Hello,

We run after-school robotics clubs in about sixty schools. We own the robots, lend them out and mend them ourselves. We need a new four-wheel robot chassis: a small driving base, ready to run, on which the children build their own kit. We would take 300 a year and want to pay no more than €70 each.

It drives on dry floors in heated rooms, at about 0.7 m/s when empty. It must carry 1 kg over the middle, turn on the spot with that load on vinyl (friction about 0.8), and run for two hours on a charge. The clubs already have chargers for 7.4 V two-cell lithium packs. Keep 15 mm clear above the floor for cables and door strips. It should notice a wall ahead before it touches it, whatever the wall's colour or the light.

The top must be flat over at least 75 x 75 mm, with nothing of yours standing on it and plenty of holes for M2.5 screws. It also needs an opening for a 9 g servo, whose body is 12.2 x 23 mm and whose screws are 28 mm apart. Our storage boxes take 220 x 170 x 95 mm, and a robot should weigh under 550 g, since small children carry it.

Children will jam the wheels, and that must not burn anything out. The power switch must be within reach from above. A volunteer should be able to change a drive in 15 minutes with hand tools and no soldering.

I understand that you have a small mill and lathe, a laser cutter, a folding press, filament and resin printers and an electronics bench, and that you buy in mouldings, castings, circuit boards, springs and catalogue drive parts as needed.

Kind regards

**Design reasoning**

**What the load asks of each wheel**

I take 490 g for the robot and 1 kg on top, so each wheel carries 1.49 x 9.81 / 4 = 3.7 N. Straight running on a flat floor needs little torque. The hard case is turning on the spot, because the tyres must scrub sideways.

A steered axle would avoid the scrubbing, but it can't turn on the spot and it adds pivots for children to break. So nothing steers: the two sides run at different speeds. With a wheelbase of 129 mm and a track of 128.5 mm, about 0.71 of the friction force acts along each wheel. The torque is 0.8 x 3.7 x 0.71 x 0.0325 = 0.068 N m a wheel. Sideways each tyre pushes with about 2.1 N.

**Four bought drives**

The price rules out a gearbox of our own. The common yellow gearmotor has a 48:1 gearbox and a size 130 brushed motor, and its matching wheel is 65 mm in diameter. At 208 rpm on 5 V it gives 208 / 60 x π x 0.065 = 0.71 m/s.

It gives 0.078 N m an ampere, so the loaded turn takes 0.87 A. On 7.4 V with all four motors at a standstill, I count 5 Ω for the motor, 0.8 Ω for its share of the common supply and 0.8 Ω for bridge, fuse and leads. That is 1.12 A, or 0.087 N m. The turn works, but above the 0.039 N m that I rate as continuous, so it is a duty of seconds.

The wheel overhangs on a plastic shaft. At the gearbox face the bending is 3.7 x 16.75 + 2.1 x 32.5 = 130 N mm. On the weak axis of the double-flat section (10.4 mm³) that is about 12 MPa, and acetal bears over 20 MPa for millions of turns.

**How the motors lie**

From axle to shaft stub the gearmotor is 54.5 mm long. Upright, it would push the deck's top to at least 32.5 + 54.5 + 5.5 = 92.5 mm, which uses up the box and lifts the load. Level, it would need a side plate about 38 mm wide to reach from the axle to the mounting screws.

I slant it at 50 degrees and let a leg 25 mm wide follow it. The motor then ends just under the deck, whose top is at 82.5 mm. The gearboxes are the lowest point, 18 mm above the floor.

**One printed frame**

At €70 and 300 a year the whole order is worth €21,000, so a mould for the frame would eat a large part of it. Laser-cut plates with spacers are possible, but they need brackets for the sensor, battery and board, and many more screws. A filament print in PLA joins all of this in one piece, and heated rooms suit PLA.

The print stands on its deck. The legs then rise at 50 degrees and need no support, which is a second reason for the slant.

- **Deck:** 146 x 101 x 5.5 mm. A recess for leads thins it to 3.5 mm over a length of 62 mm. With 10 N in the middle of the 95 mm between the legs, that strip alone sees 10 x 95 / 4 / 127 = 2 MPa.
- **Legs:** 3 mm thick, with a window that saves mass and leaves two strips of 6.75 mm. If a leg took the wheel's forces alone, bending at the window's top would be 2.1 x 70.5 + 3.7 x 15.3 = 205 N mm, or 8 MPa on a level cut through both strips. This pulls across the layers, so I want it low.
- **Room at the wheels:** the tyres pass the legs at 2 mm. The wheels' play should take up about 0.8 mm of that, an estimate still to be tested.

A tab with a lip also hangs under the deck behind the nose.

**Tying the axles together**

A printed brace fills the 59 mm between the two gearboxes of each axle. M3 x 25 screws run from outside through leg and gearbox into brass inserts in the brace: 2 mm of leg under the head, 18 of gearbox and 5 beyond. Inserts outlast threads cut in plastic when drives are changed often. Front and rear braces are the same piece.

The screws get 0.15 N m, which is 0.15 / (0.2 x 0.003) = 250 N, or 15 MPa under the head. PLA creeps, so the screws carry a locking patch. Their heads sit 1 mm deep on flat seats and stand out 0.65 mm, which leaves 1.35 mm to the tyre.

**Battery, board and sensor under the deck**

The top must stay free, so everything electrical hangs below. The clubs' chargers call for two lithium cells. 18650 cells would make a pack about 68 mm long, and between the leads behind the pack and the servo's opening there are at most 68.5 mm, of which an end stop takes 3. 18500 cells make a pack 53 mm long. Four motors at 0.17 A and 0.05 A for the electronics draw 0.73 A. Cells of 1.5 Ah would give 1.5 / 0.73 = 2.05 h when new, but only 1.6 h at four fifths of their capacity. I therefore take cells of 2 Ah, which give 2 / 0.73 = 2.7 h when new. A strap with a foam pad presses the pack to the deck.

The control board has a current-limited bridge for each motor, set at 1.25 A. All four draw 5 A at most, within the 6 A switch. A resettable fuse that holds 0.5 A in each motor's line is meant to cut off a jammed wheel. The switch's knob stands 5 mm behind the deck's tail, where a finger finds it from above. A socket at the tail takes firmware and a serial radio.

For the wall ahead, an infrared sensor depends on colour and light, and a bumper must touch. An ultrasonic module does neither. Its two 9.9 mm cans sit in the nose, held by hot melt that peels off.

**Leads**

Eight leads of 1.1 mm come from the front: four from the motors and four from the sensor. They lie side by side in the 12 mm recess, and the pack covers them. All leads end in keyed plugs at the board, and none crosses a moving joint.

**Assembly and repair**

1. Sensor into the nose.
2. Two gearmotors onto their legs, where a pip in each leg's hole holds them. The brace goes in between, then four screws. The other axle follows.
3. Board in from the tail, three screws, plugs.
4. Leads into the recess, pack, strap.
5. Wheels pressed on, battery plugged in last.

To change a drive, both wheels of its axle come off, then four screws and the brace. A front drive also needs the pack out, to free its leads. Spares must be stocked with leads and plugs fitted.

**Check against the brief**

- **Size:** met, 194 x 152 x 82.5 mm over the tyres and deck, in a 220 x 170 x 95 mm box.
- **Mass:** met by estimate, 490 g of 550 g. Drives, wheels and pack are 326 g of it.
- **Floor clearance:** met, 18 mm where 15 are asked.
- **Speed:** met by calculation, 0.71 m/s at 5 V for the 0.7 wanted, with battery voltage in hand for friction.
- **1 kg load:** met at rest, with the load over the middle: 2 MPa in the deck and 3.7 x 15.3 / 26 = 2 MPa in a leg, against some 20 MPa across printed layers. The 8 MPa of repeated turns needs a fatigue test, and thicker legs if they crack.
- **Turning on the spot with 1 kg:** to be tested. The torque is there, 0.080 N m at 6.8 V for 0.068, but 0.87 A is above what the resettable fuses hold, so turns must be short. If they trip within one full turn, they must hold more. Near a friction of 1 there is hardly any margin, and the robot should turn in arcs.
- **Two hours:** to be tested. The sum gives 2.7 h with a new pack, and at four fifths of its capacity still 0.8 x 2 / 0.73 = 2.2 h. The 2 Ah cells may cost more than cells of 1.5 Ah, and their supplier must confirm that they bear 5 A. Turns with 1 kg draw up to 4 x 0.87 = 3.5 A and aren't in these sums, so the test must include them.
- **Chargers:** met for cells and voltage. The pack is charged through its own plug, so a charger may need an adapter lead. The clubs must say which plug theirs have.
- **Wall ahead:** to be tested, with the stopping distance, since there is no brake.
- **Top:** met. The straight-sided part is 87 x 101 mm, more than 75 x 75, and the whole deck has 21 holes of 2.8 mm. The one at the servo's left ear takes only short screws. Over the pack the deck is closed, because a long screw there could damage a cell and start a fire. So there is no hole at the pack's front left corner, and the slots of 7.5 x 3 mm number three: a fourth would reach 0.7 mm over the pack's front edge. Three slots open over the control board, which still needs an insulating cover against long screws.
- **Servo:** met, a 12.7 x 23.4 mm opening for the 12.2 x 23 mm body, with holes 28 mm apart.
- **Jammed wheels:** to be tested. Four motors jammed on an empty battery draw 6 / 6.6 = 0.91 A each, but such fuses trip surely only near 1 A. The board therefore needs a timed cut-off too.
- **Switch:** met, 5 mm out behind the tail.
- **Drive change in 15 minutes:** to be tested. No soldering with prepared spares.
- **Dry, heated rooms:** met. PLA softens near 60 °C, so robots must not stay in a hot car.
- **Price:** not costed. Parts, printing hours and assembly must be added up and compared with €70 before release. Bought drives and wheels, prints without tooling and one brace for both ends serve it.

design.py (build123d, millimetres) builds the pieces and their assembly, and ends with product, the parts list, where each made piece names the folder of its shop programs. Its other words: bodies: what moves as one, the first standing still; joins: how the copies of a body hold; joints: a tree, each at 0 in the pose drawn; couples: gears, screws, belts and cables; rolls: how it runs on the floor; cables: drawn only; order: each copy with the way it comes from, and how far; show: about six seconds of the product at work; along: threaded on before the wire is fixed; carries: the load of its use; yearly: how many are made in a year; spec: the ratings, loads, sizes and flows of such a product; drives: what moves each axis; tools: tool points with their payload. Part 1 of 2:

FILE: design.py
"""Four-wheel skid-steer robot chassis: a printed frame, four bought 48:1 gearmotors with their wheels, and an ultrasonic sensor."""
import math

from build123d import *


# ---- Running gear: x forward, y to the left
WHEEL_D = 65
WHEELBASE = 129
TRACK = 128.5
AXLE_Z = WHEEL_D / 2
# Each corner: its name, the signs of x and y, and how far a spoke stands above the forward direction
CORNERS = [("front left", 1, 1, 26), ("front right", 1, -1, 22), ("rear right", -1, -1, 13), ("rear left", -1, 1, 13)]

# ---- Deck
DECK_L, DECK_W, DECK_T = 146, 101, 5.5
DECK_SIDE, DECK_NOSE, NOSE_R = 87, 50, 5
DECK_TOP = AXLE_Z + 50
DECK_UNDER = DECK_TOP - DECK_T
DECK_HOLE_D = 2.8  # for M2.5 with a nut, or M3 that forms its thread
HOLE_ROOM = 4  # radius that the board leaves free round each hole, for a nut
HOLES_FOURFOLD = [(68, 23), (45, 25.5)]
HOLES_PAIRED = [(-56, 16.5), (-23, 16.5)]
HOLES_SINGLE = [(-8.5, -11.5), (10.5, -11.5), (-8.5, 28.5), (10.5, 28.5), (-16, 29), (14, -19), (-27.5, -26)]
CORNER_ANGLE = math.degrees(math.atan2(DECK_NOSE - DECK_W, DECK_L - DECK_SIDE))
# Slots, mirrored to all quarters: x, y, length, width, angle.
SLOTS = [(53.5, 35.5, 21.5, 3, CORNER_ANGLE), (36, 14.5, 7.5, 3, CORNER_ANGLE), (26, 44.5, 6, 2.4, 0), (0, 40, 8.5, 3, 90)]
SHUT_SLOT_AT, SHUT_SLOT = (36, 14.5), (8, 8)  # stays closed: a slot here would reach over the battery's front edge
TAIL_SLOT_X, TAIL_SLOT = -41.5, (17.5, 3)
SERVO_AT, SERVO_HOLES = (52, -5.5), 28
SERVO_WINDOW = (12.7, 23.4)
SWITCH_WINDOW_AT, SWITCH_WINDOW = (-30, 34), (17, 10.5)  # stays open for leads: the rear left motor lies right under it
CABLE_WAY_AT, CABLE_WAY, CABLE_WAY_DEPTH, CABLE_WAY_R = (7, 7.5), (62, 12), 2, 1.5  # recess for the leads, over the battery
CROSS_WAY_X, CROSS_WAY = 20, (4, 78)  # brings the front motors' leads into it

# ---- Legs: s runs up the leg from the axle, n across it
LEG_ANGLE, LEG_W, LEG_T = 50, 25, 3
RAIL_DEPTH, ROOT_R = 4.5, 2
LEG_WINDOW_W, LEG_WINDOW_FROM, LEG_WINDOW_TOP, LEG_WINDOW_R = 11.5, 25.5, DECK_TOP - 12, 2
RIB_FROM, RIB_ANGLE, RIB_T = 27.5, 18, 2.4
HUB_HOLE_D, PIP_HOLE_D, PIP_GRIP = 11, 4.6, 0.1  # three flats grip the gearbox's pip until its screws are in
M3_CLEAR, M3_SEAT_D, M3_SEAT_DEPTH, MOTOR_SCREW_L = 3.4, 6.3, 1, 25  # flat seats for ISO 7380 M3, open to the leg's edge
LEG_INSIDE = DECK_W / 2 - LEG_T

# ---- Sensor holder and the tab behind it
EYE_PITCH, EYE_D, EYE_Z, EYE_LIP = 24, 9, 71.7, 1.8
EYE_HOLDER_W, EYE_HOLDER_T, EYE_HOLDER_BOTTOM, EYE_HOLDER_R = 38, 6, 65.6, 5
EYE_SEAT_D = 10.3  # room for a dab of peelable hot melt round the transducer
TAB_X, TAB_T, TAB_W, TAB_BOTTOM, TAB_R, TAB_LIP = 41, 4.5, 13.5, 58.3, 2.5, 2.4
TAB_ROOT = 5  # height over which the tab widens into the deck

# ---- Cross brace: the rear one is the same piece
BRACE_TOP_X, BRACE_TOP_Z, BRACE_BOTTOM_Z = 73, 60, 37
BRACE_BACK_X = 41
BRACE_LEAN, BRACE_FACE_H, BRACE_FLAT = 25, 13.7, 13.5
BRACE_FACE_T, BRACE_END_T, BRACE_GAP, GUSSET_DEPTH = 2.4, 4.5, 27, 21
INSERT_D, INSERT_L = 4, 4  # M3 heat-set inserts, flush with the brace's ends so that they bear on the gearboxes
BRACE_LEAD_IN, HEEL_H = 0.5, 1  # the brace springs in between the gearboxes until its heels meet them

# ---- Gearbox of the bought TT gearmotor: x runs from the output shaft to the motor, z toward the wheel
BOX_NOSE, BOX_END, BOX_W, BOX_T, BOX_R = -11.2, 25, 23, 18, 4.5
BOX_WALL, DRAFT, SHUT_OFF = 1.4, 1, 3
NECK_END, NECK_D, NECK_T = 35.5, 22.4, 17.2
NOSE_TAB_L, NOSE_TAB_W, NOSE_TAB_T, NOSE_HOLE_D = 4.3, 5, 2.5, 1.8
MOUNT_X, MOUNT_PITCH, MOUNT_D, MOUNT_BOSS_D = 20, 17.5, 3.2, 5.2  # the TT gearmotor's hole pattern
PIP_D, PIP_H = 4, 1.8
LUG_X, LUG_L, LUG_W, LUG_H = 30.5, 3.5, 4, 1.1
BOX_SCREW_X, BOX_SCREW_PITCH, BOX_SCREW_D, BOX_SCREW_L = 22.3, 11.2, 1.7, 12
BOX_SCREW_BOSS_D, BOX_SCREW_CLEAR_D, BOX_SCREW_HEAD_D, BOX_SCREW_SINK = 3.8, 1.9, 3.4, 1.6
PEG_X, PEG_PITCH, PEG_D, PEG_L, PEG_BOSS_D = -8.1, 17, 1.5, 2.5, 3.4
PIN_D, PIN_L, PIN_TOP, PIN_BOSS_D = 2, 16, 9, 4.6  # the fixed pin, which reaches up to the foot of the pip
JOURNAL_D, JOURNAL_TOP, JOURNAL_PRESS, POST_D = 3, 8.5, 0.1, 5.6  # the output shaft's steel journal, as long as the pin
RUN_PLAY, SHAFT_PLAY, END_PLAY = 0.12, 0.2, 0.15
PINION_HOLE_D, BEARING_BOSS_D = 7.3, 8.4
BOX_ROOF = BOX_T / 2 - BOX_WALL
BOX_Y = LEG_INSIDE - BOX_T / 2
BRACE_W = 2 * (LEG_INSIDE - BOX_T)
STRAP_FROM, STRAP_W, STRAP_T, STRAP_R, STRAP_PLAY = 28, 9, 0.3, 1, 0.4
STRAP_PULL = 0.3  # the windows stand short of the lugs, so the strap's corners spring and press the motor home

# ---- Gear train, run in silicone grease: 33/11 x 36/9 x 30/15 x 30/15 = 48
MODULE, PRESSURE_ANGLE, BACKLASH = 0.5, 20, 0.1
PINION_TEETH, CROWN_TEETH, PINION_SHIFT = 11, 33, 0.2
FAST_TEETH, FAST_SHIFT = (9, 36), 0.35
SLOW_TEETH, SLOW_SHIFT = (15, 30), 0.2
GEAR_CENTRES = MODULE * sum(SLOW_TEETH) / 2
CROWN_RATIO, FAST_RATIO, SLOW_RATIO = CROWN_TEETH / PINION_TEETH, FAST_TEETH[1] / FAST_TEETH[0], SLOW_TEETH[1] / SLOW_TEETH[0]
CROWN_IN, CROWN_OUT, CROWN_DISC_T, CROWN_TOOTH_H = 8.2, 9.4, 1.2, 1.1
CROWN_ROOT_Z = -MODULE * (PINION_TEETH / 2 + PINION_SHIFT + 1.3)
CROWN_Z, FIRST_Z, SECOND_Z, OUTPUT_Z, STACK_TOP = CROWN_ROOT_Z - CROWN_DISC_T, -1.8, 1, 3.8, 7.2
GEAR_FACE = 2.2
PINION_X, PINION_L = 19.5, 3.6
SHAFT_D, SHAFT_FLATS, SHAFT_L = 5.4, 3.7, 10  # the TT gearmotor's double-flat shaft, which is sold as 6 mm
PINION_BORE, KNURL_D, KNURL_ROOT_D, KNURL_RIDGES = 1.95, 2.15, 1.85, 10  # the ridges bite 0.2 into the bore

# ---- Size 130 motor, in the gearbox's frame. Stack, windings and commutator are drawn as one solid
CAN_D, CAN_T, CAN_L, CAN_WALL, CAP_L = 20, 15, 20, 0.5, 5
CAN_END = BOX_END + CAN_L
CAP_END = CAN_END + CAP_L
FRONT_BUSH, REAR_BUSH = (6, 1.6), (5.6, 2)
ROTOR_SHAFT_D, ROTOR_END, ROTOR_PLAY = 2, 54.5, 0.1
ARMATURE_X, ARMATURE_L, ARMATURE_D, AIR_GAP = 29.5, 8.5, 12.6, 0.4
WINDING_OVERHANG, MAGNET_L, COMMUTATOR_D, COMMUTATOR_L = 2, 13, 4, 6
BRUSH_T, BRUSH_W, TAG_Y, TAG_END = 0.3, 2, -7, 53
TAG_Z = (COMMUTATOR_D + BRUSH_T) / 2

# ---- The bought TT wheel: z outward from the tyre's middle
WHEEL_W, TYRE_W, SHOULDER = 27, 23.5, 0.5  # 27 over the hub
TYRE_CROWN_T, TYRE_SIDE_T, TYRE_STRETCH = 2.9, 2.5, 0.55
TREAD_BLOCKS, TREAD_DEPTH, RING_GROOVES = 20, 0.9, [(0, 1.4), (6.5, 1), (-6.5, 1)]
CHEVRON = [(0, 18, 7), (6.5, 6, 5.6), (12.5, -1.5, 4.6)]  # z, angle of the groove's middle, its width in degrees
RIM_D, RIM_BORE, FLANGE_T, BARREL_T, BARREL_DRAFT = 48, 39.5, 1.8, 2.2, 0.6
SPOKES, SPOKE_W, SPOKE_R, SPOKE_SINK, SPOKE_T, SPOKE_EDGE_R = 5, 7.4, 5, 1.1, 2.9, 0.8
DISH_D, DISH_FLOOR_D, DISH_SINK, DISH_DEPTH, DISH_T = 14.6, 9.2, 1.9, 4.4, 1.8
HUB_D, HUB_CORE_D, LEAD_IN = 9, 3, 0.3
SOCKET_PRESS = 0.05  # the socket grips the TT shaft over its whole length
BEAD_RING_H, BEAD_RING_LAND, BEAD_RING_RAMP = 1, 0.8, 2  # locks the tyre's outer bead against the flange
RIM_FACE = TYRE_W / 2
SPOKE_BACK = RIM_FACE - SPOKE_SINK - SPOKE_T
HUB_END = TYRE_W / 2 - WHEEL_W
WHEEL_OFFSET = TRACK / 2 - BOX_Y

# ---- Ultrasonic module with 10 mm transducers
TRANSDUCER_D, TRANSDUCER_L = 9.9, 10.5
SENSOR_BOARD, SENSOR_CHIP = (38, 10, 1.6), (10, 4, 1.5)
SENSOR_HEADER_AT = (13.5, -2)  # its keyed socket stands beside the servo's room
SENSOR_X = DECK_L / 2 - EYE_LIP - TRANSDUCER_L

# ---- Battery: two 18500 cells in a sleeve, strapped under the deck between its holes
PACK_AT, PACK_L, PACK_W, PACK_T, PACK_PLAY = (7, 8.5), 53, 37, 18.6, 0.2
PACK_STOP_Y, PACK_STOP = -2.5, (3, 7, 10)
PACK_STRAP_X, PACK_STRAP_W, PACK_STRAP_T, PACK_STRAP_END = 1, 10, 4, 4
PACK_POST_T, PACK_POST_R = 5.6, 1.5
PAD_L, PAD_T, PAD_SQUEEZE = 30, 2, 0.6
SMALL_SCREW_D, SMALL_SCREW_L, SMALL_PILOT_D, SMALL_CLEAR_D = 2.2, 6.5, 1.75, 2.7
SMALL_SEAT_D, SMALL_SEAT_DEPTH = 4.8, 2
PACK_POST_H = PACK_T + PAD_T - PAD_SQUEEZE
PACK_POST_PITCH = PACK_W + 2 * PACK_PLAY + PACK_POST_T

# ---- Control board, parts downward under the tail, cut back round the deck's holes
BOARD_L, BOARD_W, BOARD_T, BOARD_R, BOARD_STANDOFF = 46, 43, 1.6, 1.5, 3
BOARD_X = (BOARD_L - DECK_L) / 2
BOARD_EAR_X, BOARD_EAR_Y, BOARD_EAR = 13.5, 23.5, (9, 7)
BOARD_SCREWS, BOARD_BOSS_D = [(BOARD_EAR_X, BOARD_EAR_Y), (BOARD_EAR_X, -BOARD_EAR_Y), (-17.5, 0)], 5.6  # a driver reaches all three past the brace
# JST sockets: ways, pitch, length, depth, height, height with the plug, pin hole, body's offset from the pins.
PH2, PH4, VH2 = (2, 2, 5.9, 4.5, 6, 8, 0.75, 0.55), (4, 2, 9.9, 4.5, 6, 8, 0.75, 0.55), (2, 3.96, 7.9, 8.5, 9.4, 16.5, 1.7, 0.55)
PH5_SIDE = (5, 2, 11.9, 7.6, 4.8, None, 0.75, -2.45)  # side entry
SOCKET_X, SOCKET_WALL, SOCKET_FLOOR, PIN_TAIL = 19.6, 0.5, 1.5, 3.4
MOTOR_SOCKET_Y = [-10.5, 10.5, 17.5, -17.5]  # in the order of CORNERS
SENSOR_SOCKET_Y, BATTERY_SOCKET_AT, RADIO_SOCKET_AT = 0, (-6, -7), (-16.75, -11)
# The switch's body ends at the tail, and its knob stands out behind the deck.
SWITCH_AT, SWITCH_BODY, SWITCH_KNOB, SWITCH_PITCH, SWITCH_HOLE_D = (-14, 11), (6.4, 12.7, 6.6), (5, 3.8, 3.8), 4.7, 1.8
SWITCH_FRONT = -BOARD_L / 2 - SWITCH_AT[0]
LEAD_D, BATTERY_LEAD_D, LEAD_BEND, LEAD_PITCH = 1.1, 1.8, 3.5, 1.2

UP = (Align.CENTER, Align.CENTER, Align.MIN)
DOWN = (Align.CENTER, Align.CENTER, Align.MAX)


def sin(degrees):
    return math.sin(math.radians(degrees))


def cos(degrees):
    return math.cos(math.radians(degrees))


def tan(degrees):
    return math.tan(math.radians(degrees))


def on_leg(s, n):
    """x and z of a point of a front leg."""
    return WHEELBASE / 2 - s * cos(LEG_ANGLE) + n * sin(LEG_ANGLE), AXLE_Z + s * sin(LEG_ANGLE) + n * cos(LEG_ANGLE)


def leg_s(z, n):
    """How far up the leg the line n reaches the height z."""
    return (z - AXLE_Z - n * cos(LEG_ANGLE)) / sin(LEG_ANGLE)


def drive_plane(sx, sy):
    """The middle plane of a corner's gearbox."""
    return Plane((sx * WHEELBASE / 2, sy * BOX_Y, AXLE_Z), x_dir=(-sx * cos(LEG_ANGLE), 0, sin(LEG_ANGLE)), z_dir=(0, sy, 0))


def pair(x, pitch):
    return [(x, pitch / 2), (x, -pitch / 2)]


def double_flat(diameter, flats, plane=Plane.XY):
    """A circle with two flats, which lie along the sketch's x."""
    with BuildSketch(plane) as section:
        Circle(diameter / 2)
        Rectangle(2 * diameter, flats, mode=Mode.INTERSECT)
    return section.sketch


def across(x):
    """A plane square to the motor's axis."""
    return Plane.YZ.offset(x)


# ---------------------------------------------------------------- Frame


def side_outline():
    """The rail and two windowed legs of one side, with the gearmotors' holes."""
    edge, rail_z, half = LEG_W / 2, DECK_UNDER - RAIL_DEPTH, LEG_WINDOW_W / 2
    arch = on_leg(leg_s(rail_z, -edge), -edge)
    with BuildSketch() as window:
        Polygon(on_leg(LEG_WINDOW_FROM, -half), on_leg(LEG_WINDOW_FROM, half), on_leg(leg_s(LEG_WINDOW_TOP, half), half),
                on_leg(leg_s(LEG_WINDOW_TOP, -half), -half), align=None)
        fillet(window.vertices(), LEG_WINDOW_R)
    with BuildSketch() as pip_hole:
        Circle(PIP_HOLE_D / 2)
        RegularPolygon(PIP_D / 2 - PIP_GRIP, 3, major_radius=False, rotation=-90, mode=Mode.INTERSECT)
    with BuildSketch() as side:
        with BuildLine():
            Polyline(on_leg(0, edge), (DECK_SIDE / 2, DECK_UNDER), (0, DECK_UNDER), (0, rail_z), arch, on_leg(0, -edge))
            ThreePointArc(on_leg(0, -edge), on_leg(-edge, 0), on_leg(0, edge))
        make_face()
        fillet(side.vertices().sort_by_distance((*arch, 0))[0], ROOT_R)
        add(window.sketch, mode=Mode.SUBTRACT)
        with Locations(on_leg(0, 0)):
            Circle(HUB_HOLE_D / 2, mode=Mode.SUBTRACT)
        with Locations(on_leg(GEAR_CENTRES, 0)):
            add(pip_hole.sketch, mode=Mode.SUBTRACT)
        with Locations(*[on_leg(s, n) for s, n in pair(MOUNT_X, MOUNT_PITCH)]):
            Circle(M3_CLEAR / 2, mode=Mode.SUBTRACT)
        mirror(about=Plane.YZ)
    return side.sketch


def side_frame():
    """The left side: rail, legs, ribs and the blend into the deck."""
    outside = Plane.XZ.offset(-DECK_W / 2)
    rib_x, rib_z = on_leg(RIB_FROM, LEG_W / 2)
    rib_plane = Plane((rib_x, LEG_INSIDE, rib_z), x_dir=(-cos(LEG_ANGLE), 0, sin(LEG_ANGLE)), z_dir=(sin(LEG_ANGLE), 0, cos(LEG_ANGLE)))
    rib_l = leg_s(DECK_UNDER, LEG_W / 2 - RIB_T) - RIB_FROM
    with BuildPart() as side:
        with BuildSketch(rib_plane):
            Polygon((0, 0), (rib_l, 0), (rib_l, rib_l * tan(RIB_ANGLE)), align=None)
        extrude(amount=-RIB_T)
        mirror(about=Plane.YZ)
        extrude(outside * side_outline(), LEG_T, dir=(0, -1, 0))
        with BuildSketch(Plane.YZ):
            with Locations((LEG_INSIDE - ROOT_R, DECK_UNDER - ROOT_R)):
                Rectangle(ROOT_R, ROOT_R, align=Align.MIN)
                Circle(ROOT_R, mode=Mode.SUBTRACT)
        extrude(amount=DECK_SIDE / 2 - RIB_T / 2, both=True)
        # Seats of the motor screws, and a lead-in for the pip
        with BuildSketch(outside):
            for way in (1, -1):
                with Locations(on_leg(MOUNT_X, way * (MOUNT_PITCH + M3_SEAT_D) / 2)):
                    SlotCenterToCenter(M3_SEAT_D, M3_SEAT_D, rotation=90 - LEG_ANGLE)
            mirror(about=Plane.YZ)
        extrude(amount=M3_SEAT_DEPTH, mode=Mode.SUBTRACT)
        pip_x, pip_z = on_leg(GEAR_CENTRES, 0)
        with Locations(*[Plane((sx * pip_x, LEG_INSIDE, pip_z), z_dir=(0, 1, 0)) for sx in (1, -1)]):
            Cone(PIP_D / 2 + LEAD_IN / 2, PIP_D / 2 - LEAD_IN / 2, LEAD_IN, align=UP, mode=Mode.SUBTRACT)
    return side.part


def deck_openings():
    """The holes, slots and windows of the deck."""
    with BuildSketch(Plane.XY.offset(DECK_TOP)) as openings:
        for x, y, length, width, angle in SLOTS:
            with Locations((x, y)):
                SlotOverall(length, width, rotation=angle)
        with Locations(*HOLES_FOURFOLD):
            Circle(DECK_HOLE_D / 2)
        mirror(about=Plane.YZ)
        with Locations(*HOLES_PAIRED):
            Circle(DECK_HOLE_D / 2)
        mirror(about=Plane.XZ)
        with Locations(SHUT_SLOT_AT):
            Rectangle(*SHUT_SLOT, mode=Mode.SUBTRACT)
        with Locations(*HOLES_SINGLE):
            Circle(DECK_HOLE_D / 2)
        with Locations((TAIL_SLOT_X, 0)):
            SlotOverall(*TAIL_SLOT, rotation=90)
        with Locations(SERVO_AT):
            Rectangle(*SERVO_WINDOW)
            with Locations(*pair(0, SERVO_HOLES)):
                Circle(DECK_HOLE_D / 2)
        with Locations(SWITCH_WINDOW_AT):
            Rectangle(*SWITCH_WINDOW)
    return openings.sketch


def make_frame():
    under = Plane.XY.offset(DECK_UNDER)
    board_bosses = [(BOARD_X + x, -y) for x, y in BOARD_SCREWS]
    pack_posts = [(x, PACK_AT[1] + y) for x, y in pair(PACK_STRAP_X, PACK_POST_PITCH)]
    with BuildPart() as frame:
        # Deck
        with BuildSketch(under) as deck:
            quarter = [(DECK_L / 2, DECK_NOSE / 2), (DECK_SIDE / 2, DECK_W / 2)]
            half = quarter + [(-x, y) for x, y in reversed(quarter)]
            Polygon(*half, *[(-x, -y) for x, y in half], align=None)
            ends = deck.vertices().group_by(Axis.X)
            fillet(ends[0] + ends[-1], NOSE_R)
        extrude(amount=DECK_T)
        # Sides
        side = side_frame()
        add(side)
        add(side, rotation=(0, 0, 180))
        # Sensor holder
        with BuildSketch(across(DECK_L / 2)) as holder:
            with Locations((0, EYE_HOLDER_BOTTOM)):
                Rectangle(EYE_HOLDER_W, DECK_UNDER - EYE_HOLDER_BOTTOM, align=(Align.CENTER, Align.MIN))
            fillet(holder.vertices().group_by(Axis.Y)[0], EYE_HOLDER_R)
        extrude(amount=-EYE_HOLDER_T)
        with Locations(*[Plane((DECK_L / 2 - EYE_HOLDER_T, y, EYE_Z), z_dir=(-1, 0, 0)) for _, y in pair(0, EYE_PITCH)]):
            seat_r = EYE_SEAT_D / 2
            Cylinder(EYE_D / 2, EYE_HOLDER_T, align=DOWN, mode=Mode.SUBTRACT)
            Cylinder(seat_r, EYE_HOLDER_T - EYE_LIP, align=DOWN, mode=Mode.SUBTRACT)
            Cone(seat_r, seat_r + 0.1, LEAD_IN, align=DOWN, mode=Mode.SUBTRACT)
        # Tab with a lip
        with BuildSketch(Plane.XZ):
            back = TAB_X - TAB_T
            Polygon((TAB_X, TAB_BOTTOM), (TAB_X, DECK_UNDER - TAB_ROOT), (TAB_X + TAB_ROOT / 2, DECK_UNDER), (back - TAB_ROOT / 4, DECK_UNDER),
                    (back, DECK_UNDER - TAB_ROOT), (back, TAB_BOTTOM + 1.5 * TAB_LIP),
                    (back - TAB_LIP, TAB_BOTTOM + TAB_LIP / 2), (back - TAB_LIP, TAB_BOTTOM), align=None)
        extrude(amount=TAB_W / 2, both=True)
        fillet(frame.edges(Select.LAST).filter_by(Axis.X).group_by(Axis.Z)[0], TAB_R)
        # Cable ways, which pass the tab
        with BuildSketch(under):
            with Locations(CABLE_WAY_AT):
                RectangleRounded(*CABLE_WAY, CABLE_WAY_R)
            with Locations((CROSS_WAY_X, 0)):
                RectangleRounded(*CROSS_WAY, CABLE_WAY_R)
            with Locations((PACK_AT[0] + PACK_L / 2 + PACK_PLAY, 0)):
                Rectangle(2 * TAB_T, TAB_W, align=(Align.MIN, Align.CENTER), mode=Mode.SUBTRACT)
        extrude(amount=CABLE_WAY_DEPTH, mode=Mode.SUBTRACT)
        # End stops and side posts for the battery
        with Locations(*[(PACK_AT[0] + way * (PACK_L / 2 + PACK_PLAY + PACK_STOP[0] / 2), PACK_STOP_Y, DECK_UNDER) for way in (1, -1)]):
            Box(*PACK_STOP, align=DOWN)
        with BuildSketch(under):
            with Locations(*pack_posts):
                RectangleRounded(PACK_STRAP_W, PACK_POST_T, PACK_POST_R)
        extrude(amount=-PACK_POST_H)
        # Bosses for the board, and the pilot holes
        with BuildSketch(under):
            with Locations(*board_bosses):
                Circle(BOARD_BOSS_D / 2)
        extrude(amount=-BOARD_STANDOFF)
        with Locations(*[(x, y, DECK_UNDER - BOARD_STANDOFF) for x, y in board_bosses], *[(x, y, DECK_UNDER - PACK_POST_H) for x, y in pack_posts]):
            Cylinder(SMALL_PILOT_D / 2, SMALL_SCREW_L, align=UP, mode=Mode.SUBTRACT)
        extrude(deck_openings(), DECK_T, dir=(0, 0, -1), mode=Mode.SUBTRACT)
    return frame.part


# The front brace's own frame: its face is z = 0, and x runs down the face from its upper edge.
BRACE_PLANE = Plane((BRACE_TOP_X, 0, BRACE_TOP_Z), x_dir=(sin(BRACE_LEAN), 0, -cos(BRACE_LEAN)), z_dir=(-cos(BRACE_LEAN), 0, -sin(BRACE_LEAN)))


def on_brace(x, z):
    point = BRACE_PLANE.to_local_coords(Vector(x, 0, z))
    return point.X, point.Z


def make_cross_brace():
    shoulder_x = BRACE_TOP_X - BRACE_FLAT
    back_top = on_brace(BRACE_BACK_X, BRACE_TOP_Z - (shoulder_x - BRACE_BACK_X) * tan(BRACE_LEAN))
    foot_depth = (BRACE_TOP_Z - BRACE_FACE_H * cos(BRACE_LEAN) - BRACE_BOTTOM_Z) / sin(BRACE_LEAN)
    screws = [on_brace(*on_leg(s, n)) for s, n in pair(MOUNT_X, MOUNT_PITCH)]
    inside = BRACE_W / 2 - BRACE_END_T
    with BuildPart() as brace:
        with BuildSketch(Plane.XZ):
            Polygon((0, 0), (BRACE_FACE_H, 0), (BRACE_FACE_H, foot_depth), on_brace(BRACE_BACK_X, BRACE_BOTTOM_Z), back_top,
                    on_brace(shoulder_x, BRACE_TOP_Z), align=None)
            with Locations(*screws):
                Circle(INSERT_D / 2, mode=Mode.SUBTRACT)
        extrude(amount=BRACE_W / 2, both=True)
        chamfer(brace.edges().group_by(Axis.Z)[0].filter_by(Axis.X), BRACE_LEAD_IN)
        # Heels, which land on the gearboxes' lower edges
        with BuildSketch(Plane.XZ):
            edge = -BOX_W / 2
            heel_top = on_leg((on_leg(0, edge)[0] - BRACE_BACK_X) / cos(LEG_ANGLE), edge)
            corners = [on_leg(leg_s(BRACE_BOTTOM_Z, edge), edge), (BRACE_BACK_X, BRACE_BOTTOM_Z), heel_top]
            Polygon(*[on_brace(*corner) for corner in corners], align=None)
        extrude(amount=BRACE_W / 2 + HEEL_H, both=True)
        # Open between the gussets
        with BuildSketch(Plane.YZ):
            half = [(BRACE_GAP / 2, BRACE_FACE_T), (inside, GUSSET_DEPTH), (inside, BRACE_W)]
            Polygon(*half, *[(-y, z) for y, z in reversed(half)], align=None)
        extrude(amount=BRACE_W, both=True, mode=Mode.SUBTRACT)
    return brace.part


def make_battery_strap():
    """Its face toward the battery is z = 0"""
    with BuildPart() as strap:
        with BuildSketch():
            RectangleRounded(PACK_STRAP_W, PACK_POST_PITCH + 2 * PACK_STRAP_END, PACK_POST_R)
        extrude(amount=PACK_STRAP_T)
        with Locations(*[(x, y, PACK_STRAP_T) for x, y in pair(0, PACK_POST_PITCH)]):
            CounterBoreHole(SMALL_CLEAR_D / 2, SMALL_SEAT_D / 2, SMALL_SEAT_DEPTH)
    return strap.part


# ---------------------------------------------------------------- Gearmotor (bought): gearbox


def housing_outside():
    """The outer shape that both halves share, standing on the seam."""
    with BuildPart() as neck:
        extrude(double_flat(NECK_D, NECK_T, across(BOX_END - 1)), NECK_END - BOX_END + 1)
        with BuildSketch(Plane.XZ):
            Polygon((0, 0), (NECK_END, 0), (NECK_END - BOX_T * tan(SHUT_OFF), BOX_T), (0, BOX_T), align=None)
        extrude(amount=BOX_W, both=True, mode=Mode.INTERSECT)
    with BuildPart() as outside:
        with BuildSketch() as box:
            with Locations((BOX_NOSE, 0)):
                Rectangle(BOX_END - BOX_NOSE, BOX_W, align=(Align.MIN, Align.CENTER))
            fillet(box.vertices().group_by(Axis.X)[0], BOX_R)
        extrude(amount=BOX_T / 2, taper=DRAFT)
        add(neck.part)
        with BuildSketch():
            with Locations((BOX_NOSE - NOSE_TAB_L, 0)):
                Rectangle(NOSE_TAB_L + 1, NOSE_TAB_W, align=(Align.MIN, Align.CENTER))
        extrude(amount=NOSE_TAB_T / 2, taper=DRAFT)
        # Lug for the strap, with a ramp toward the motor
        with BuildSketch(Plane.XZ):
            with Locations((LUG_X, NECK_T / 2)):
                Polygon((0, 0), (LUG_L, 0), (LUG_L / 3, LUG_H), (0, LUG_H), align=None)
        extrude(amount=LUG_W / 2, both=True)
    return outside.part


def housing_room():
    """The room for gears and motor in one half, between the bosses of pegs and screws."""
    with BuildPart() as seat:
        extrude(double_flat(CAN_D + 0.2, CAN_T + 0.2, across(BOX_END - 1)), CAN_L)
        with BuildSketch(Plane.XZ):
            Polygon((BOX_END - CAN_T / 2 * tan(DRAFT), 0), (CAP_END, 0), (CAP_END, CAN_T), (BOX_END + CAN_T / 2 * tan(DRAFT), CAN_T), align=None)
        extrude(amount=BOX_W, both=True, mode=Mode.INTERSECT)
    with BuildSketch() as corner:
        with Locations((MOUNT_X, MOUNT_PITCH / 2)):
            Circle(MOUNT_BOSS_D / 2)
            Rectangle(MOUNT_BOSS_D, MOUNT_BOSS_D, align=(Align.CENTER, Align.MIN))
        with Locations((BOX_SCREW_X, BOX_SCREW_PITCH / 2)):
            Circle(BOX_SCREW_BOSS_D / 2)
            with Locations((0, -BOX_SCREW_BOSS_D / 2)):
                Rectangle(BOX_W, BOX_W, align=Align.MIN)
            with Locations((-BOX_SCREW_BOSS_D / 2, 0)):
                Rectangle(BOX_W, BOX_W, align=Align.MIN)
        with Locations((PEG_X, PEG_PITCH / 2)):
            Circle(PEG_BOSS_D / 2)
        mirror(about=Plane.XZ)
    with BuildPart() as room:
        with BuildSketch() as gears:
            with Locations((BOX_NOSE + BOX_WALL, 0)):
                Rectangle(BOX_END - BOX_NOSE - 2 * BOX_WALL, BOX_W - 2 * BOX_WALL, align=(Align.MIN, Align.CENTER))
            fillet(gears.vertices().group_by(Axis.X)[0], BOX_R - BOX_WALL)
            add(corner.sketch, mode=Mode.SUBTRACT)
        extrude(amount=BOX_ROOF, taper=DRAFT)
        add(seat.part)
        with BuildSketch(across(BOX_END - 2 * BOX_WALL)):
            Circle(PINION_HOLE_D / 2)
        extrude(amount=3 * BOX_WALL)
    return room.part


def housing_half():
    """The shell of either half, with the holes that go through both."""
    with BuildPart() as half:
        add(housing_outside())
        add(housing_room(), mode=Mode.SUBTRACT)
        with Locations(*pair(MOUNT_X, MOUNT_PITCH)):
            Cone(MOUNT_D / 2 + BOX_T / 2 * tan(DRAFT / 2), MOUNT_D / 2, BOX_T / 2, align=UP, mode=Mode.SUBTRACT)
        with Locations((BOX_NOSE - NOSE_TAB_L / 2, 0)):
            Cylinder(NOSE_HOLE_D / 2, NOSE_TAB_T, mode=Mode.SUBTRACT)
    return half.part


def boss(diameter, down_to):
    """A drafted boss that hangs from a half's roof."""
    with BuildPart() as cone:
        with Locations((0, 0, down_to)):
            Cone(diameter / 2, diameter / 2 + (BOX_ROOF - down_to) * tan(DRAFT), BOX_ROOF - down_to, align=UP)
    return cone.part


def make_outer_housing():
    head_seat = BOX_T / 2 - BOX_SCREW_SINK
    with BuildPart() as half:
        add(housing_half())
        add(boss(BEARING_BOSS_D, STACK_TOP + END_PLAY))
        with Locations((GEAR_CENTRES, 0)):
            add(boss(PIN_BOSS_D, STACK_TOP + END_PLAY))
        with Locations((GEAR_CENTRES, 0, BOX_T / 2)):
            Cone(PIP_D / 2, PIP_D / 2 - PIP_H * tan(DRAFT), PIP_H, align=UP)
        with Locations(*pair(BOX_SCREW_X - 0.4, BOX_SCREW_PITCH - 0.4)):
            add(boss(BOX_SCREW_HEAD_D + 1, head_seat - 1))
        # Bearing of the output shaft, and the seat of the gear pin
        Cylinder((SHAFT_D + SHAFT_PLAY) / 2, BOX_T, mode=Mode.SUBTRACT)
        with Locations((GEAR_CENTRES, 0)):
            Cylinder(PIN_D / 2, PIN_TOP + 2 * END_PLAY, align=UP, mode=Mode.SUBTRACT)
        with Locations(*pair(BOX_SCREW_X, BOX_SCREW_PITCH)):
            Cone(BOX_SCREW_CLEAR_D / 2 + head_seat * tan(DRAFT / 2), BOX_SCREW_CLEAR_D / 2, head_seat, align=UP, mode=Mode.SUBTRACT)
            with Locations((0, 0, head_seat)):
                Cylinder(BOX_SCREW_HEAD_D / 2, BOX_SCREW_SINK, align=UP, mode=Mode.SUBTRACT)
        with Locations(*pair(PEG_X, PEG_PITCH)):
            Cylinder((PEG_D + RUN_PLAY) / 2, PEG_L + 0.5, align=UP, mode=Mode.SUBTRACT)
    return half.part


def make_inner_housing():
    with BuildPart() as rest:
        # A half-round post passes the crown gear and carries the first gear.
        add(boss(POST_D, -FIRST_Z + END_PLAY))
        with BuildSketch(Plane.XZ):
            step = -CROWN_Z + 0.5
            Polygon((0, 0), (POST_D, 0), (POST_D, step), (step * tan(DRAFT), step), align=None)
        extrude(amount=POST_D, both=True, mode=Mode.SUBTRACT)
    with BuildPart() as half:
        add(housing_half())
        add(rest.part)
        with Locations((GEAR_CENTRES, 0)):
            # The pinion presses the crown gear onto this boss, so most of the end play lies above it.
            add(boss(PIN_BOSS_D, -CROWN_Z + END_PLAY / 3))
            Cylinder(PIN_D / 2, PIN_L - PIN_TOP, align=UP, mode=Mode.SUBTRACT)
        Cylinder((JOURNAL_D + RUN_PLAY) / 2, PIN_L - JOURNAL_TOP + END_PLAY, align=UP, mode=Mode.SUBTRACT)
        with Locations(*pair(BOX_SCREW_X, BOX_SCREW_PITCH)):
            Cylinder(BOX_SCREW_D / 2, BOX_SCREW_L - BOX_T / 2 + BOX_SCREW_SINK + 1, align=UP, mode=Mode.SUBTRACT)
        with Locations(*pair(PEG_X, PEG_PITCH)):
            Cylinder(PEG_D / 2, PEG_L, align=DOWN)
        chamfer(half.edges().group_by(Axis.Z)[0], 0.3)
    return half.part


def tooth_angle(teeth, shift, radius):
    """Half the angle that an involute tooth fills at that radius, in degrees."""
    base = MODULE * teeth / 2 * cos(PRESSURE_ANGLE)
    slope = math.acos(min(base / radius, 1))
    thickness = MODULE * (math.pi / 2 + 2 * shift * tan(PRESSURE_ANGLE)) - BACKLASH / 2
    return math.degrees(thickness / (MODULE * teeth) + tan(PRESSURE_ANGLE) - math.radians(PRESSURE_ANGLE) - math.tan(slope) + slope)


def spur(teeth, shift, turned=0):
    """The outline of a spur gear, with a tooth at the angle turned."""
    pitch_r = MODULE * teeth / 2
    root, tip = pitch_r + MODULE * (shift - 1.25), pitch_r + MODULE * (shift + 1)
    start = max(root, pitch_r * cos(PRESSURE_ANGLE))
    radii = [start, (start + tip) / 2, tip]

    def point(radius, angle):
        return radius * cos(angle), radius * sin(angle)

    with BuildSketch() as gear:
        with BuildLine():
            foot = tooth_angle(teeth, shift, start)
            for k in range(teeth):
                middle = turned + k * 360 / teeth
                for side in (-1, 1):
                    ThreePointArc(*[point(r, middle + side * tooth_angle(teeth, shift, r)) for r in radii])
                    if start > root:
                        Line(point(root, middle + side * foot), point(start, middle + side * foot))
                land = tooth_angle(teeth, shift, tip)
                RadiusArc(point(tip, middle - land), point(tip, middle + land), -tip)
                RadiusArc(point(root, middle + foot), point(root, middle + 360 / teeth - foot), -root)
        make_face()
    return gear.sketch


def crown_tooth(radius):
    """The section of a crown tooth at that radius: the rack that rolls on the pinion there."""
    rolling = radius / CROWN_RATIO
    flank = math.degrees(math.acos(MODULE * PINION_TEETH / 2 * cos(PRESSURE_ANGLE) / rolling))
    half = rolling * math.radians(180 / PINION_TEETH - tooth_angle(PINION_TEETH, PINION_SHIFT, rolling)) - BACKLASH / 2
    root = half + (-CROWN_ROOT_Z - rolling) * tan(flank)
    tip = root - CROWN_TOOTH_H * tan(flank)
    with BuildSketch(across(radius)) as section:
        with Locations((0, CROWN_DISC_T)):
            Polygon((-root, 0), (root, 0), (tip, CROWN_TOOTH_H), (-tip, CROWN_TOOTH_H), align=None)
    return section.sketch


def make_pinion():
    with BuildPart() as pinion:
        extrude(spur(PINION_TEETH, PINION_SHIFT), PINION_L)
        Hole(PINION_BORE / 2)
    return pinion.part


def make_crown_gear():
    with BuildPart() as tooth:
        loft([crown_tooth(CROWN_IN), crown_tooth(CROWN_OUT - 0.05)], ruled=True)
    with BuildPart() as crown:
        Cylinder(CROWN_OUT, CROWN_DISC_T, align=UP)
        with PolarLocations(0, CROWN_TEETH):
            add(tooth.part)
        extrude(spur(FAST_TEETH[0], FAST_SHIFT), SECOND_Z - END_PLAY - CROWN_Z)
        Hole((PIN_D + RUN_PLAY) / 2)
    return crown.part


def make_first_gear():
    with BuildPart() as gear:
        extrude(spur(FAST_TEETH[1], -FAST_SHIFT), GEAR_FACE)
        extrude(spur(SLOW_TEETH[0], SLOW_SHIFT, turned=180), OUTPUT_Z - END_PLAY - FIRST_Z)
        Hole((JOURNAL_D + RUN_PLAY) / 2)
    return gear.part


def make_second_gear():
    with BuildPart() as gear:
        extrude(spur(SLOW_TEETH[1], -SLOW_SHIFT), GEAR_FACE)
        extrude(spur(SLOW_TEETH[0], SLOW_SHIFT), STACK_TOP - SECOND_Z)
        Hole((PIN_D + RUN_PLAY) / 2)
    return gear.part


def make_output_gear():
    with BuildPart() as gear:
        extrude(spur(SLOW_TEETH[1], -SLOW_SHIFT), STACK_TOP - OUTPUT_Z)
        shoulder = BOX_T / 2 + END_PLAY - OUTPUT_Z
        Cylinder(SHAFT_D / 2, shoulder, align=UP)
        extrude(double_flat(SHAFT_D, SHAFT_FLATS), BOX_T / 2 + SHAFT_L - OUTPUT_Z)
        chamfer(gear.edges().group_by(Axis.Z)[-1], 0.3)
        # Seat of the steel journal, which carries no torque and is shut in at both ends
        Cylinder((JOURNAL_D - JOURNAL_PRESS) / 2, JOURNAL_TOP - OUTPUT_Z, align=UP, mode=Mode.SUBTRACT)
    return gear.part


def make_motor_strap():
    with BuildPart() as strap:
        with BuildSketch(Plane.XZ) as band:
            with Locations((STRAP_FROM, 0)):
                Rectangle(CAP_END + STRAP_T - STRAP_FROM, NECK_T + 2 * STRAP_T, align=(Align.MIN, Align.CENTER))
            fillet(band.vertices().group_by(Axis.X)[-1], STRAP_R + STRAP_T)
            with Locations((CAP_END, 0)):
                RectangleRounded(CAP_END, NECK_T, STRAP_R, align=(Align.MAX, Align.CENTER), mode=Mode.SUBTRACT)
        extrude(amount=STRAP_W / 2, both=True)
        with Locations((LUG_X + STRAP_PULL, 0)):
            Box(LUG_L + STRAP_PLAY, LUG_W + STRAP_PLAY, 2 * BOX_T, align=(Align.MIN, Align.CENTER, Align.CENTER), mode=Mode.SUBTRACT)
        with BuildSketch(across(CAP_END)):
            Circle((REAR_BUSH[0] + STRAP_PLAY) / 2)
        extrude(amount=STRAP_T, mode=Mode.SUBTRACT)
    return strap.part


# ---------------------------------------------------------------- Gearmotor (bought): motor


def make_motor_can():
    with BuildPart() as can:
        extrude(double_flat(CAN_D, CAN_T, across(BOX_END)), CAN_L)
        extrude(double_flat(CAN_D - 2 * CAN_WALL, CAN_T - 2 * CAN_WALL, across(BOX_END + CAN_WALL)), CAN_L, mode=Mode.SUBTRACT)
        with BuildSketch(across(BOX_END)):
            Circle(FRONT_BUSH[0] / 2)
        extrude(amount=-FRONT_BUSH[1])
        with BuildSketch(across(BOX_END)):
            Circle(ROTOR_SHAFT_D / 2 + 0.02)
        extrude(amount=CAN_L, both=True, mode=Mode.SUBTRACT)
    return can.part


def make_motor_magnet():
    with BuildPart() as magnet:
        with BuildSketch(across(ARMATURE_X + ARMATURE_L / 2)):
            Circle(CAN_D / 2 - CAN_WALL)
            Circle(ARMATURE_D / 2 + AIR_GAP, mode=Mode.SUBTRACT)
            Rectangle(CAN_D, ARMATURE_D - 1, align=(Align.MIN, Align.CENTER), mode=Mode.INTERSECT)
        extrude(amount=MAGNET_L / 2, both=True)
    return magnet.part


def make_motor_cap():
    with BuildPart() as cap:
        extrude(double_flat(CAN_D, CAN_T, across(CAN_END)), CAP_L)
        chamfer(cap.edges().group_by(Axis.X)[-1].filter_by(GeomType.CIRCLE), 1)
        extrude(double_flat(CAN_D - 2 * CAN_WALL, CAN_T - 2 * CAN_WALL, across(CAN_END)), -2)
        extrude(double_flat(CAN_D - 3.4, CAN_T - 3.4, across(CAP_END - 2)), -CAP_L, mode=Mode.SUBTRACT)
        with BuildSketch(across(CAP_END)):
            Circle(REAR_BUSH[0] / 2)
        extrude(amount=REAR_BUSH[1])
        with BuildSketch(across(CAP_END)):
            Circle(ROTOR_SHAFT_D / 2 + 0.02)
            with Locations((TAG_Y, TAG_Z), (TAG_Y, -TAG_Z)):
                Rectangle(BRUSH_W, BRUSH_T)
        extrude(amount=CAP_L + 2, both=True, mode=Mode.SUBTRACT)
    return cap.part


def make_motor_brush():
    with BuildPart() as brush:
        with BuildSketch():
            with Locations((CAN_END - 1, TAG_Y - BRUSH_W / 2)):
                Rectangle(TAG_END - CAN_END + 1, BRUSH_W, align=Align.MIN)
                Rectangle(BRUSH_W, BRUSH_W - TAG_Y, align=Align.MIN)
        extrude(amount=BRUSH_T / 2, both=True)
    return brush.part


def make_motor_rotor():
    with BuildPart() as rotor:
        with BuildSketch(across(PINION_X + PINION_L)):
            Circle(ROTOR_SHAFT_D / 2)
        extrude(amount=ROTOR_END - PINION_X - PINION_L)
        # Straight knurl under the pinion
        with BuildSketch(across(PINION_X)):
            radii = [KNURL_D / 2, KNURL_ROOT_D / 2] * KNURL_RIDGES
            Polygon(*[(r * cos(k * 180 / KNURL_RIDGES), r * sin(k * 180 / KNURL_RIDGES)) for k, r in enumerate(radii)], align=None)
        extrude(amount=PINION_L)
        # Three poles with their shoes and windings
        with BuildSketch(across(ARMATURE_X)):
            Circle(ARMATURE_D / 2)
            Circle(ARMATURE_D / 2 - 0.9, mode=Mode.SUBTRACT)
            with PolarLocations(ARMATURE_D / 2, 3, start_angle=60):
                Rectangle(4, 1.8, mode=Mode.SUBTRACT)
            with PolarLocations(0, 3):
                Rectangle(ARMATURE_D / 2 - 0.5, 2, align=(Align.MIN, Align.CENTER))
        extrude(amount=ARMATURE_L)
        with BuildSketch(across(ARMATURE_X - WINDING_OVERHANG)):
            with PolarLocations(3.2, 3):
                RectangleRounded(3, 5, 0.8)
        extrude(amount=ARMATURE_L + 2 * WINDING_OVERHANG)
        # Commutator and thrust sleeve
        with BuildSketch(across(CAP_END - 2 - ROTOR_PLAY)):
            Circle(COMMUTATOR_D / 2)
        extrude(amount=-COMMUTATOR_L)
        with BuildSketch(across(BOX_END + CAN_WALL + ROTOR_PLAY)):
            Circle(1.5)
        extrude(amount=ARMATURE_X - BOX_END)
    return rotor.part


def make_suppressor():
    with BuildPart() as capacitor:
        Cylinder(0.25, COMMUTATOR_D)
        Cylinder(1.2, 2.6)
        fillet(capacitor.edges().group_by(SortBy.LENGTH)[-1], 0.6)
    return capacitor.part


# ---------------------------------------------------------------- Wheel (bought)


def barrel_r(z):
    """The outer radius of the rim's barrel."""
    return RIM_BORE / 2 + BARREL_T - (RIM_FACE - FLANGE_T - z) * tan(BARREL_DRAFT)


def make_rim():
    bore, floor = RIM_BORE / 2, RIM_FACE - DISH_DEPTH
    hub_root = floor - DISH_T - 0.6
    socket_end = BOX_T / 2 + SHAFT_L - WHEEL_OFFSET
    ring_z = RIM_FACE - FLANGE_T - TYRE_SIDE_T
    ring_r, ring_foot = barrel_r(ring_z) + BEAD_RING_H, ring_z - BEAD_RING_LAND - BEAD_RING_RAMP
    with BuildSketch(Plane.XY.offset(SPOKE_BACK)) as window:
        apex = SPOKE_W / 2 / sin(180 / SPOKES)
        Polygon((apex, 0), (apex + RIM_D * cos(180 / SPOKES), -RIM_D * sin(180 / SPOKES)), (apex + RIM_D * cos(180 / SPOKES), RIM_D * sin(180 / SPOKES)), align=None)
        fillet(window.vertices().sort_by(Axis.X)[0], SPOKE_R)
        Circle(bore - 0.15, mode=Mode.INTERSECT)
    with BuildPart() as opening:
        extrude(window.sketch, SPOKE_T + SPOKE_SINK, taper=-DRAFT)
    with BuildPart() as rim:
        with BuildSketch(Plane.XZ):
            Polygon((0, floor), (0, floor - DISH_T), (HUB_CORE_D / 2 - 0.15, floor - DISH_T), (HUB_CORE_D / 2, socket_end), (HUB_CORE_D / 2, HUB_END),
                    (HUB_D / 2, HUB_END), (HUB_D / 2 + (hub_root - HUB_END) * tan(BARREL_DRAFT), hub_root), (DISH_D / 2 + 0.6, SPOKE_BACK),
                    (bore, SPOKE_BACK), (bore + (SPOKE_BACK + RIM_FACE) * tan(BARREL_DRAFT), -RIM_FACE),
                    (barrel_r(-RIM_FACE) - 0.3, -RIM_FACE), (barrel_r(1 - RIM_FACE), 1 - RIM_FACE), (barrel_r(ring_foot), ring_foot),
                    (ring_r, ring_z - BEAD_RING_LAND), (ring_r, ring_z - 0.1), (barrel_r(ring_z), ring_z), (bore + BARREL_T, RIM_FACE - FLANGE_T),
                    (RIM_D / 2, RIM_FACE - FLANGE_T), (RIM_D / 2 - 0.05, RIM_FACE), (bore + 0.2, RIM_FACE), (bore, RIM_FACE - SPOKE_SINK),
                    (DISH_D / 2, RIM_FACE - DISH_SINK), (DISH_FLOOR_D / 2, floor), align=None)
        revolve(axis=Axis.Z)
        with PolarLocations(0, SPOKES, start_angle=180 / SPOKES):
            add(opening.part, mode=Mode.SUBTRACT)
        spoke_face = rim.faces().filter_by(GeomType.CONE).filter_by(lambda face: len(face.edges()) > 4 * SPOKES).sort_by(Axis.Z)[-1]
        fillet(spoke_face.edges().filter_by(lambda edge: DISH_D / 2 + 1 < math.hypot(*tuple(edge @ 0.5)[:2]) < bore - 1 and edge.geom_type != GeomType.LINE), SPOKE_EDGE_R)
        # Socket for the double-flat shaft
        seat = Plane.XY.offset(socket_end)
        extrude(double_flat(SHAFT_D - SOCKET_PRESS, SHAFT_FLATS - SOCKET_PRESS, seat), HUB_END - socket_end, mode=Mode.SUBTRACT)
        chamfer(rim.faces().sort_by(Axis.Z)[0].inner_wires()[0].edges(), LEAD_IN)
    return rim.part


def tyre_section(under=0):
    """The solid section of the tyre, whose tread is a band of a ball, or of what lies that far under the tread."""
    with BuildSketch(Plane.XZ) as section:
        Circle(WHEEL_D / 2 - under)
        Rectangle(WHEEL_D, TYRE_W, align=(Align.MIN, Align.CENTER), mode=Mode.INTERSECT)
    return section.sketch


def tyre_room():
    """The section of what the tyre leaves free: its hollow, the bead seats and the recess for the rim's flange."""
    edge, seat = TYRE_W / 2, RIM_FACE - FLANGE_T
    outer_bead, inner_bead, roof = seat - TYRE_SIDE_T, TYRE_SIDE_T - edge, WHEEL_D / 2 - TYRE_CROWN_T
    lip, outer_r, inner_r = (radius - TYRE_STRETCH for radius in (RIM_D / 2, barrel_r(seat), barrel_r(inner_bead)))
    with BuildSketch(Plane.XZ) as room:
        with BuildLine():
            arc = ThreePointArc((roof - 1.7, inner_bead), (roof, 0), (roof - 1.7, -inner_bead))
            Polyline(arc @ 1, (lip + 2.8, -inner_bead), (lip + 0.8, outer_bead), (outer_r, outer_bead), (outer_r, seat), (lip, seat),
                     (lip, edge - LEAD_IN), (lip + 1, edge), (0, edge), (0, -edge), (inner_r + 1, -edge), (inner_r, LEAD_IN - edge),
                     (inner_r, inner_bead), arc @ 0)
        make_face()
    return room.sketch


def make_tyre():
    middle = (CHEVRON[0][1] + CHEVRON[-1][1]) / 2
    with BuildPart() as groove:
        with BuildSketch(across(RIM_D / 2)):
            with BuildLine():
                walls = [[((WHEEL_D / 2 - 1) * sin(angle + side * width / 2 - middle), z) for z, angle, width in CHEVRON] for side in (-1, 1)]
                for wall in walls:
                    ThreePointArc(*wall)
                Line(walls[0][-1], walls[1][-1])
                mirror(about=Plane.XZ)
            make_face()
        extrude(amount=WHEEL_D / 4)
        revolve(tyre_section(TREAD_DEPTH), Axis.Z, mode=Mode.SUBTRACT)
        Cylinder(WHEEL_D, TYRE_W, mode=Mode.INTERSECT)
    with BuildPart() as tyre:
        revolve(tyre_section(), Axis.Z)
        chamfer([face.outer_wire().edge() for face in tyre.faces().filter_by(Plane.XY)], SHOULDER)
        revolve(tyre_room(), Axis.Z, mode=Mode.SUBTRACT)
        with BuildSketch(Plane.XZ) as rings:
            for z, width in RING_GROOVES:
                with Locations((0, z)):
                    Rectangle(WHEEL_D, width, align=(Align.MIN, Align.CENTER))
            add(Plane.XZ.to_local_coords(tyre_section(TREAD_DEPTH + 0.1)), mode=Mode.SUBTRACT)
        revolve(axis=Axis.Z, mode=Mode.SUBTRACT)
        with PolarLocations(0, TREAD_BLOCKS, start_angle=middle):
            add(groove.part, mode=Mode.SUBTRACT)
    return tyre.part


# ---------------------------------------------------------------- Electrics


def pins(ways, pitch):
    return [(k - (ways - 1) / 2) * pitch for k in range(ways)]


SOCKETS = [*[(PH2, (SOCKET_X, y)) for y in MOTOR_SOCKET_Y], (PH4, (SOCKET_X, SENSOR_SOCKET_Y)), (VH2, BATTERY_SOCKET_AT), (PH5_SIDE, RADIO_SOCKET_AT)]

def board_outline():
    """A plate with two ears for screws; a notch and a step on each side pass the deck's rear holes."""
    (notch_x, notch_y), step_y = HOLES_PAIRED[0], HOLES_FOURFOLD[0][1]
    with BuildSketch() as outline:
        Rectangle(BOARD_L, BOARD_W)
        with Locations(*pair(BOARD_EAR_X, 2 * BOARD_EAR_Y)):
            Rectangle(*BOARD_EAR)
        with BuildSketch(mode=Mode.SUBTRACT):
            with Locations((notch_x - BOARD_X, notch_y - HOLE_ROOM)):
                Rectangle(2 * HOLE_ROOM, BOARD_W, align=(Align.CENTER, Align.MIN))
            with Locations((notch_x - BOARD_X, step_y - HOLE_ROOM)):
                Rectangle(BOARD_L, BOARD_W, align=(Align.MAX, Align.MIN))
            mirror(about=Plane.XZ)
        fillet(outline.vertices(), BOARD_R)
    return outline.sketch


def make_control_board():
    with BuildPart() as board:
        with BuildSketch():
            add(board_outline())
            with Locations(*BOARD_SCREWS):
                Circle(SMALL_CLEAR_D / 2, mode=Mode.SUBTRACT)
            for (ways, pitch, *_, hole, _), (x, y) in SOCKETS:
                with Locations(*[(x, y + pin) for pin in pins(ways, pitch)]):
                    Circle(hole / 2, mode=Mode.SUBTRACT)
            with Locations(*[(SWITCH_AT[0], SWITCH_AT[1] + y) for y in pins(3, SWITCH_PITCH)]):
                Circle(SWITCH_HOLE_D / 2, mode=Mode.SUBTRACT)
        extrude(amount=BOARD_T)
    return board.part


def make_socket(kind, tail=PIN_TAIL):
    ways, pitch, length, depth, height, _, hole, offset = kind
    with BuildPart() as socket:
        with Locations((offset, 0)):
            Box(depth, length, height, align=UP)
        with Locations((offset, 0, SOCKET_FLOOR)):
            Box(depth - 2 * SOCKET_WALL, length - 2 * SOCKET_WALL, height, align=UP, mode=Mode.SUBTRACT)
            with Locations((-depth / 2, 0)):
                Box(depth, pitch, height, align=UP, mode=Mode.SUBTRACT)  # keyway
        with Locations(*[(0, y, -tail) for y in pins(ways, pitch)]):
            Cylinder(hole / 2 - 0.1, height - 1 + tail, align=UP)
    return socket.part


def make_plug(kind):
    ways, pitch, length, depth, height, mated, hole, offset = kind
    with BuildPart() as plug:
        with Locations((offset, 0, SOCKET_FLOOR)):
            Box(depth - 2 * SOCKET_WALL, length - 2 * SOCKET_WALL, mated - SOCKET_FLOOR, align=UP)
            with Locations((-depth / 2, 0)):
                Box(depth / 2, pitch - 0.2, height - SOCKET_FLOOR, align=(Align.MIN, Align.CENTER, Align.MIN))  # key
        with Locations((offset, 0, height)):
            Box(depth, length, 1, align=UP)
        with Locations(*[(0, y) for y in pins(ways, pitch)]):
            Cylinder(hole / 2 - 0.1, height - 0.5, align=UP, mode=Mode.SUBTRACT)
    return plug.part


def make_radio_socket():
    """Its mouth looks toward -x."""
    ways, pitch, length, depth, height, _, hole, offset = PH5_SIDE
    with BuildPart() as socket:
        with Locations((offset, 0)):
            Box(depth, length, height, align=UP)
        with Locations((offset - 2 * SOCKET_FLOOR, 0, SOCKET_WALL)):
            Box(depth, length - 2 * SOCKET_WALL, height - 2 * SOCKET_WALL, align=UP, mode=Mode.SUBTRACT)
            Box(depth, (ways - 1) * pitch, height, align=UP, mode=Mode.SUBTRACT)  # keyway
        with Locations(*[(0, y) for y in pins(ways, pitch)]):
            Cylinder(hole / 2 - 0.1, PIN_TAIL, align=DOWN)
        with BuildSketch(across(0)):
            with Locations(*[(y, height / 2) for y in pins(ways, pitch)]):
                Circle(hole / 2 - 0.1)
        extrude(amount=offset - depth / 2 + 1)
    return socket.part


def make_power_switch():
    middle, pin = SWITCH_BODY[2] / 2, SWITCH_HOLE_D / 2
    with BuildPart() as switch:
        with Locations((SWITCH_FRONT, 0)):
            Box(*SWITCH_BODY, align=(Align.MIN, Align.CENTER, Align.MIN))
            with Locations((0, -SWITCH_PITCH / 3, middle)):
                Box(*SWITCH_KNOB, align=(Align.MAX, Align.CENTER, Align.CENTER))
        # Three pins, bent down behind the body
        with Locations(*[(0, y, middle) for y in pins(3, SWITCH_PITCH)]):
            Box(pin, 1.3, middle + PIN_TAIL, align=DOWN)
            Box(-SWITCH_FRONT / 2, 1.3, pin, align=(Align.MAX, Align.CENTER, Align.MAX))
    return switch.part


def make_battery_pack():
    with BuildPart() as pack:
        with BuildSketch(Plane.YZ):
            SlotOverall(PACK_W, PACK_T)
        extrude(amount=PACK_L / 2, both=True)
        fillet(pack.faces().filter_by(Axis.X).edges(), 1)
    return pack.part


def make_foam_pad():
    with BuildPart() as pad:
        Box(PACK_STRAP_W, PAD_L, PAD_T, align=DOWN)
    return pad.part


# The socket's place on the back of the sensor's board.
SENSOR_HEADER = Pos(*SENSOR_HEADER_AT, -SENSOR_BOARD[2]) * Rot(180, 0, 90)


def make_sensor_board():
    """Its face is z = 0, and x runs across the robot. The chip lies between the transducers."""
    socket = make_socket(PH4, tail=0)
    with BuildPart() as board:
        Box(*SENSOR_BOARD, align=DOWN)
        Box(*SENSOR_CHIP, align=UP)
        add(SENSOR_HEADER * socket)
    return board.part


def make_transducer():
    with BuildPart() as can:
        Cylinder(TRANSDUCER_D / 2, TRANSDUCER_L, align=UP)
        with Locations((0, 0, TRANSDUCER_L)):
            Cylinder(EYE_D / 2 - 0.2, 0.2, align=DOWN, mode=Mode.SUBTRACT)
    return can.part


# ---------------------------------------------------------------- Standard parts


def make_motor_screw():
    """ISO 7380 M3"""
    with BuildPart() as screw:
        with BuildSketch(Plane.XZ):
            with BuildLine():
                dome = ThreePointArc((2.85, 0.25), (2.1, 1.1), (1.15, 1.65))
                Polyline(dome @ 1, (0, 1.65), (0, -MOTOR_SCREW_L), (1.15, -MOTOR_SCREW_L), (1.5, 0.35 - MOTOR_SCREW_L), (1.5, 0), (2.85, 0), dome @ 0)
            make_face()
        revolve(axis=Axis.Z)
        with BuildSketch(Plane.XY.offset(1.65)):
            RegularPolygon(1, 6, major_radius=False)
        extrude(amount=-1.05, mode=Mode.SUBTRACT)
    return screw.part


def make_insert():
    """Heat-set insert M3"""
    with BuildPart() as insert:
        Cylinder(INSERT_D / 2, INSERT_L, align=DOWN)
        Hole(1.5)
    return insert.part


def make_tapping_screw(diameter, length):
    """Pan head with a cross recess, for plastics."""
    head = 0.83 * diameter
    with BuildPart() as screw:
        Cylinder(0.95 * diameter, head, align=UP)
        fillet(screw.edges().sort_by(Axis.Z)[-1], head / 2.5)
        Cylinder(diameter / 2, length - 0.8 * diameter, align=DOWN)
        with Locations((0, 0, -length)):
            Cone(0.09 * diameter, diameter / 2, 0.8 * diameter, align=UP)
        with Locations((0, 0, head)):
            for angle in (0, 90):
                Box(diameter, diameter / 5, head / 2, rotation=(0, 0, angle), align=DOWN, mode=Mode.SUBTRACT)
    return screw.part


def make_pin(diameter):
    """ISO 2338"""
    with BuildPart() as pin:
        Cylinder(diameter / 2, PIN_L, align=UP)
        chamfer(pin.edges().filter_by(GeomType.CIRCLE), diameter / 10)
    return pin.part


# ---------------------------------------------------------------- Places

PLANES = [drive_plane(sx, sy) for _, sx, sy, _ in CORNERS]
DRIVES = [plane.location for plane in PLANES]
# Each motor is turned in its neck so that its tags point down.
MOTORS = [at * Rot(X=0 if plane.y_dir.Z > 0 else 180) for at, plane in zip(DRIVES, PLANES)]
SPOKE_WAYS = [Vector(cos(spoke), 0, sin(spoke)) for *_, spoke in CORNERS]
TURNS = [math.degrees(math.atan2(way.dot(plane.y_dir), way.dot(plane.x_dir))) for way, plane in zip(SPOKE_WAYS, PLANES)]
OUTPUTS = [at * Rot(Z=turn) for at, turn in zip(DRIVES, TURNS)]
SECONDS = [at * Pos(GEAR_CENTRES, 0, SECOND_Z) * Rot(Z=-SLOW_RATIO * turn) for at, turn in zip(DRIVES, TURNS)]
FIRSTS = [at * Pos(Z=FIRST_Z) * Rot(Z=SLOW_RATIO**2 * turn) for at, turn in zip(DRIVES, TURNS)]
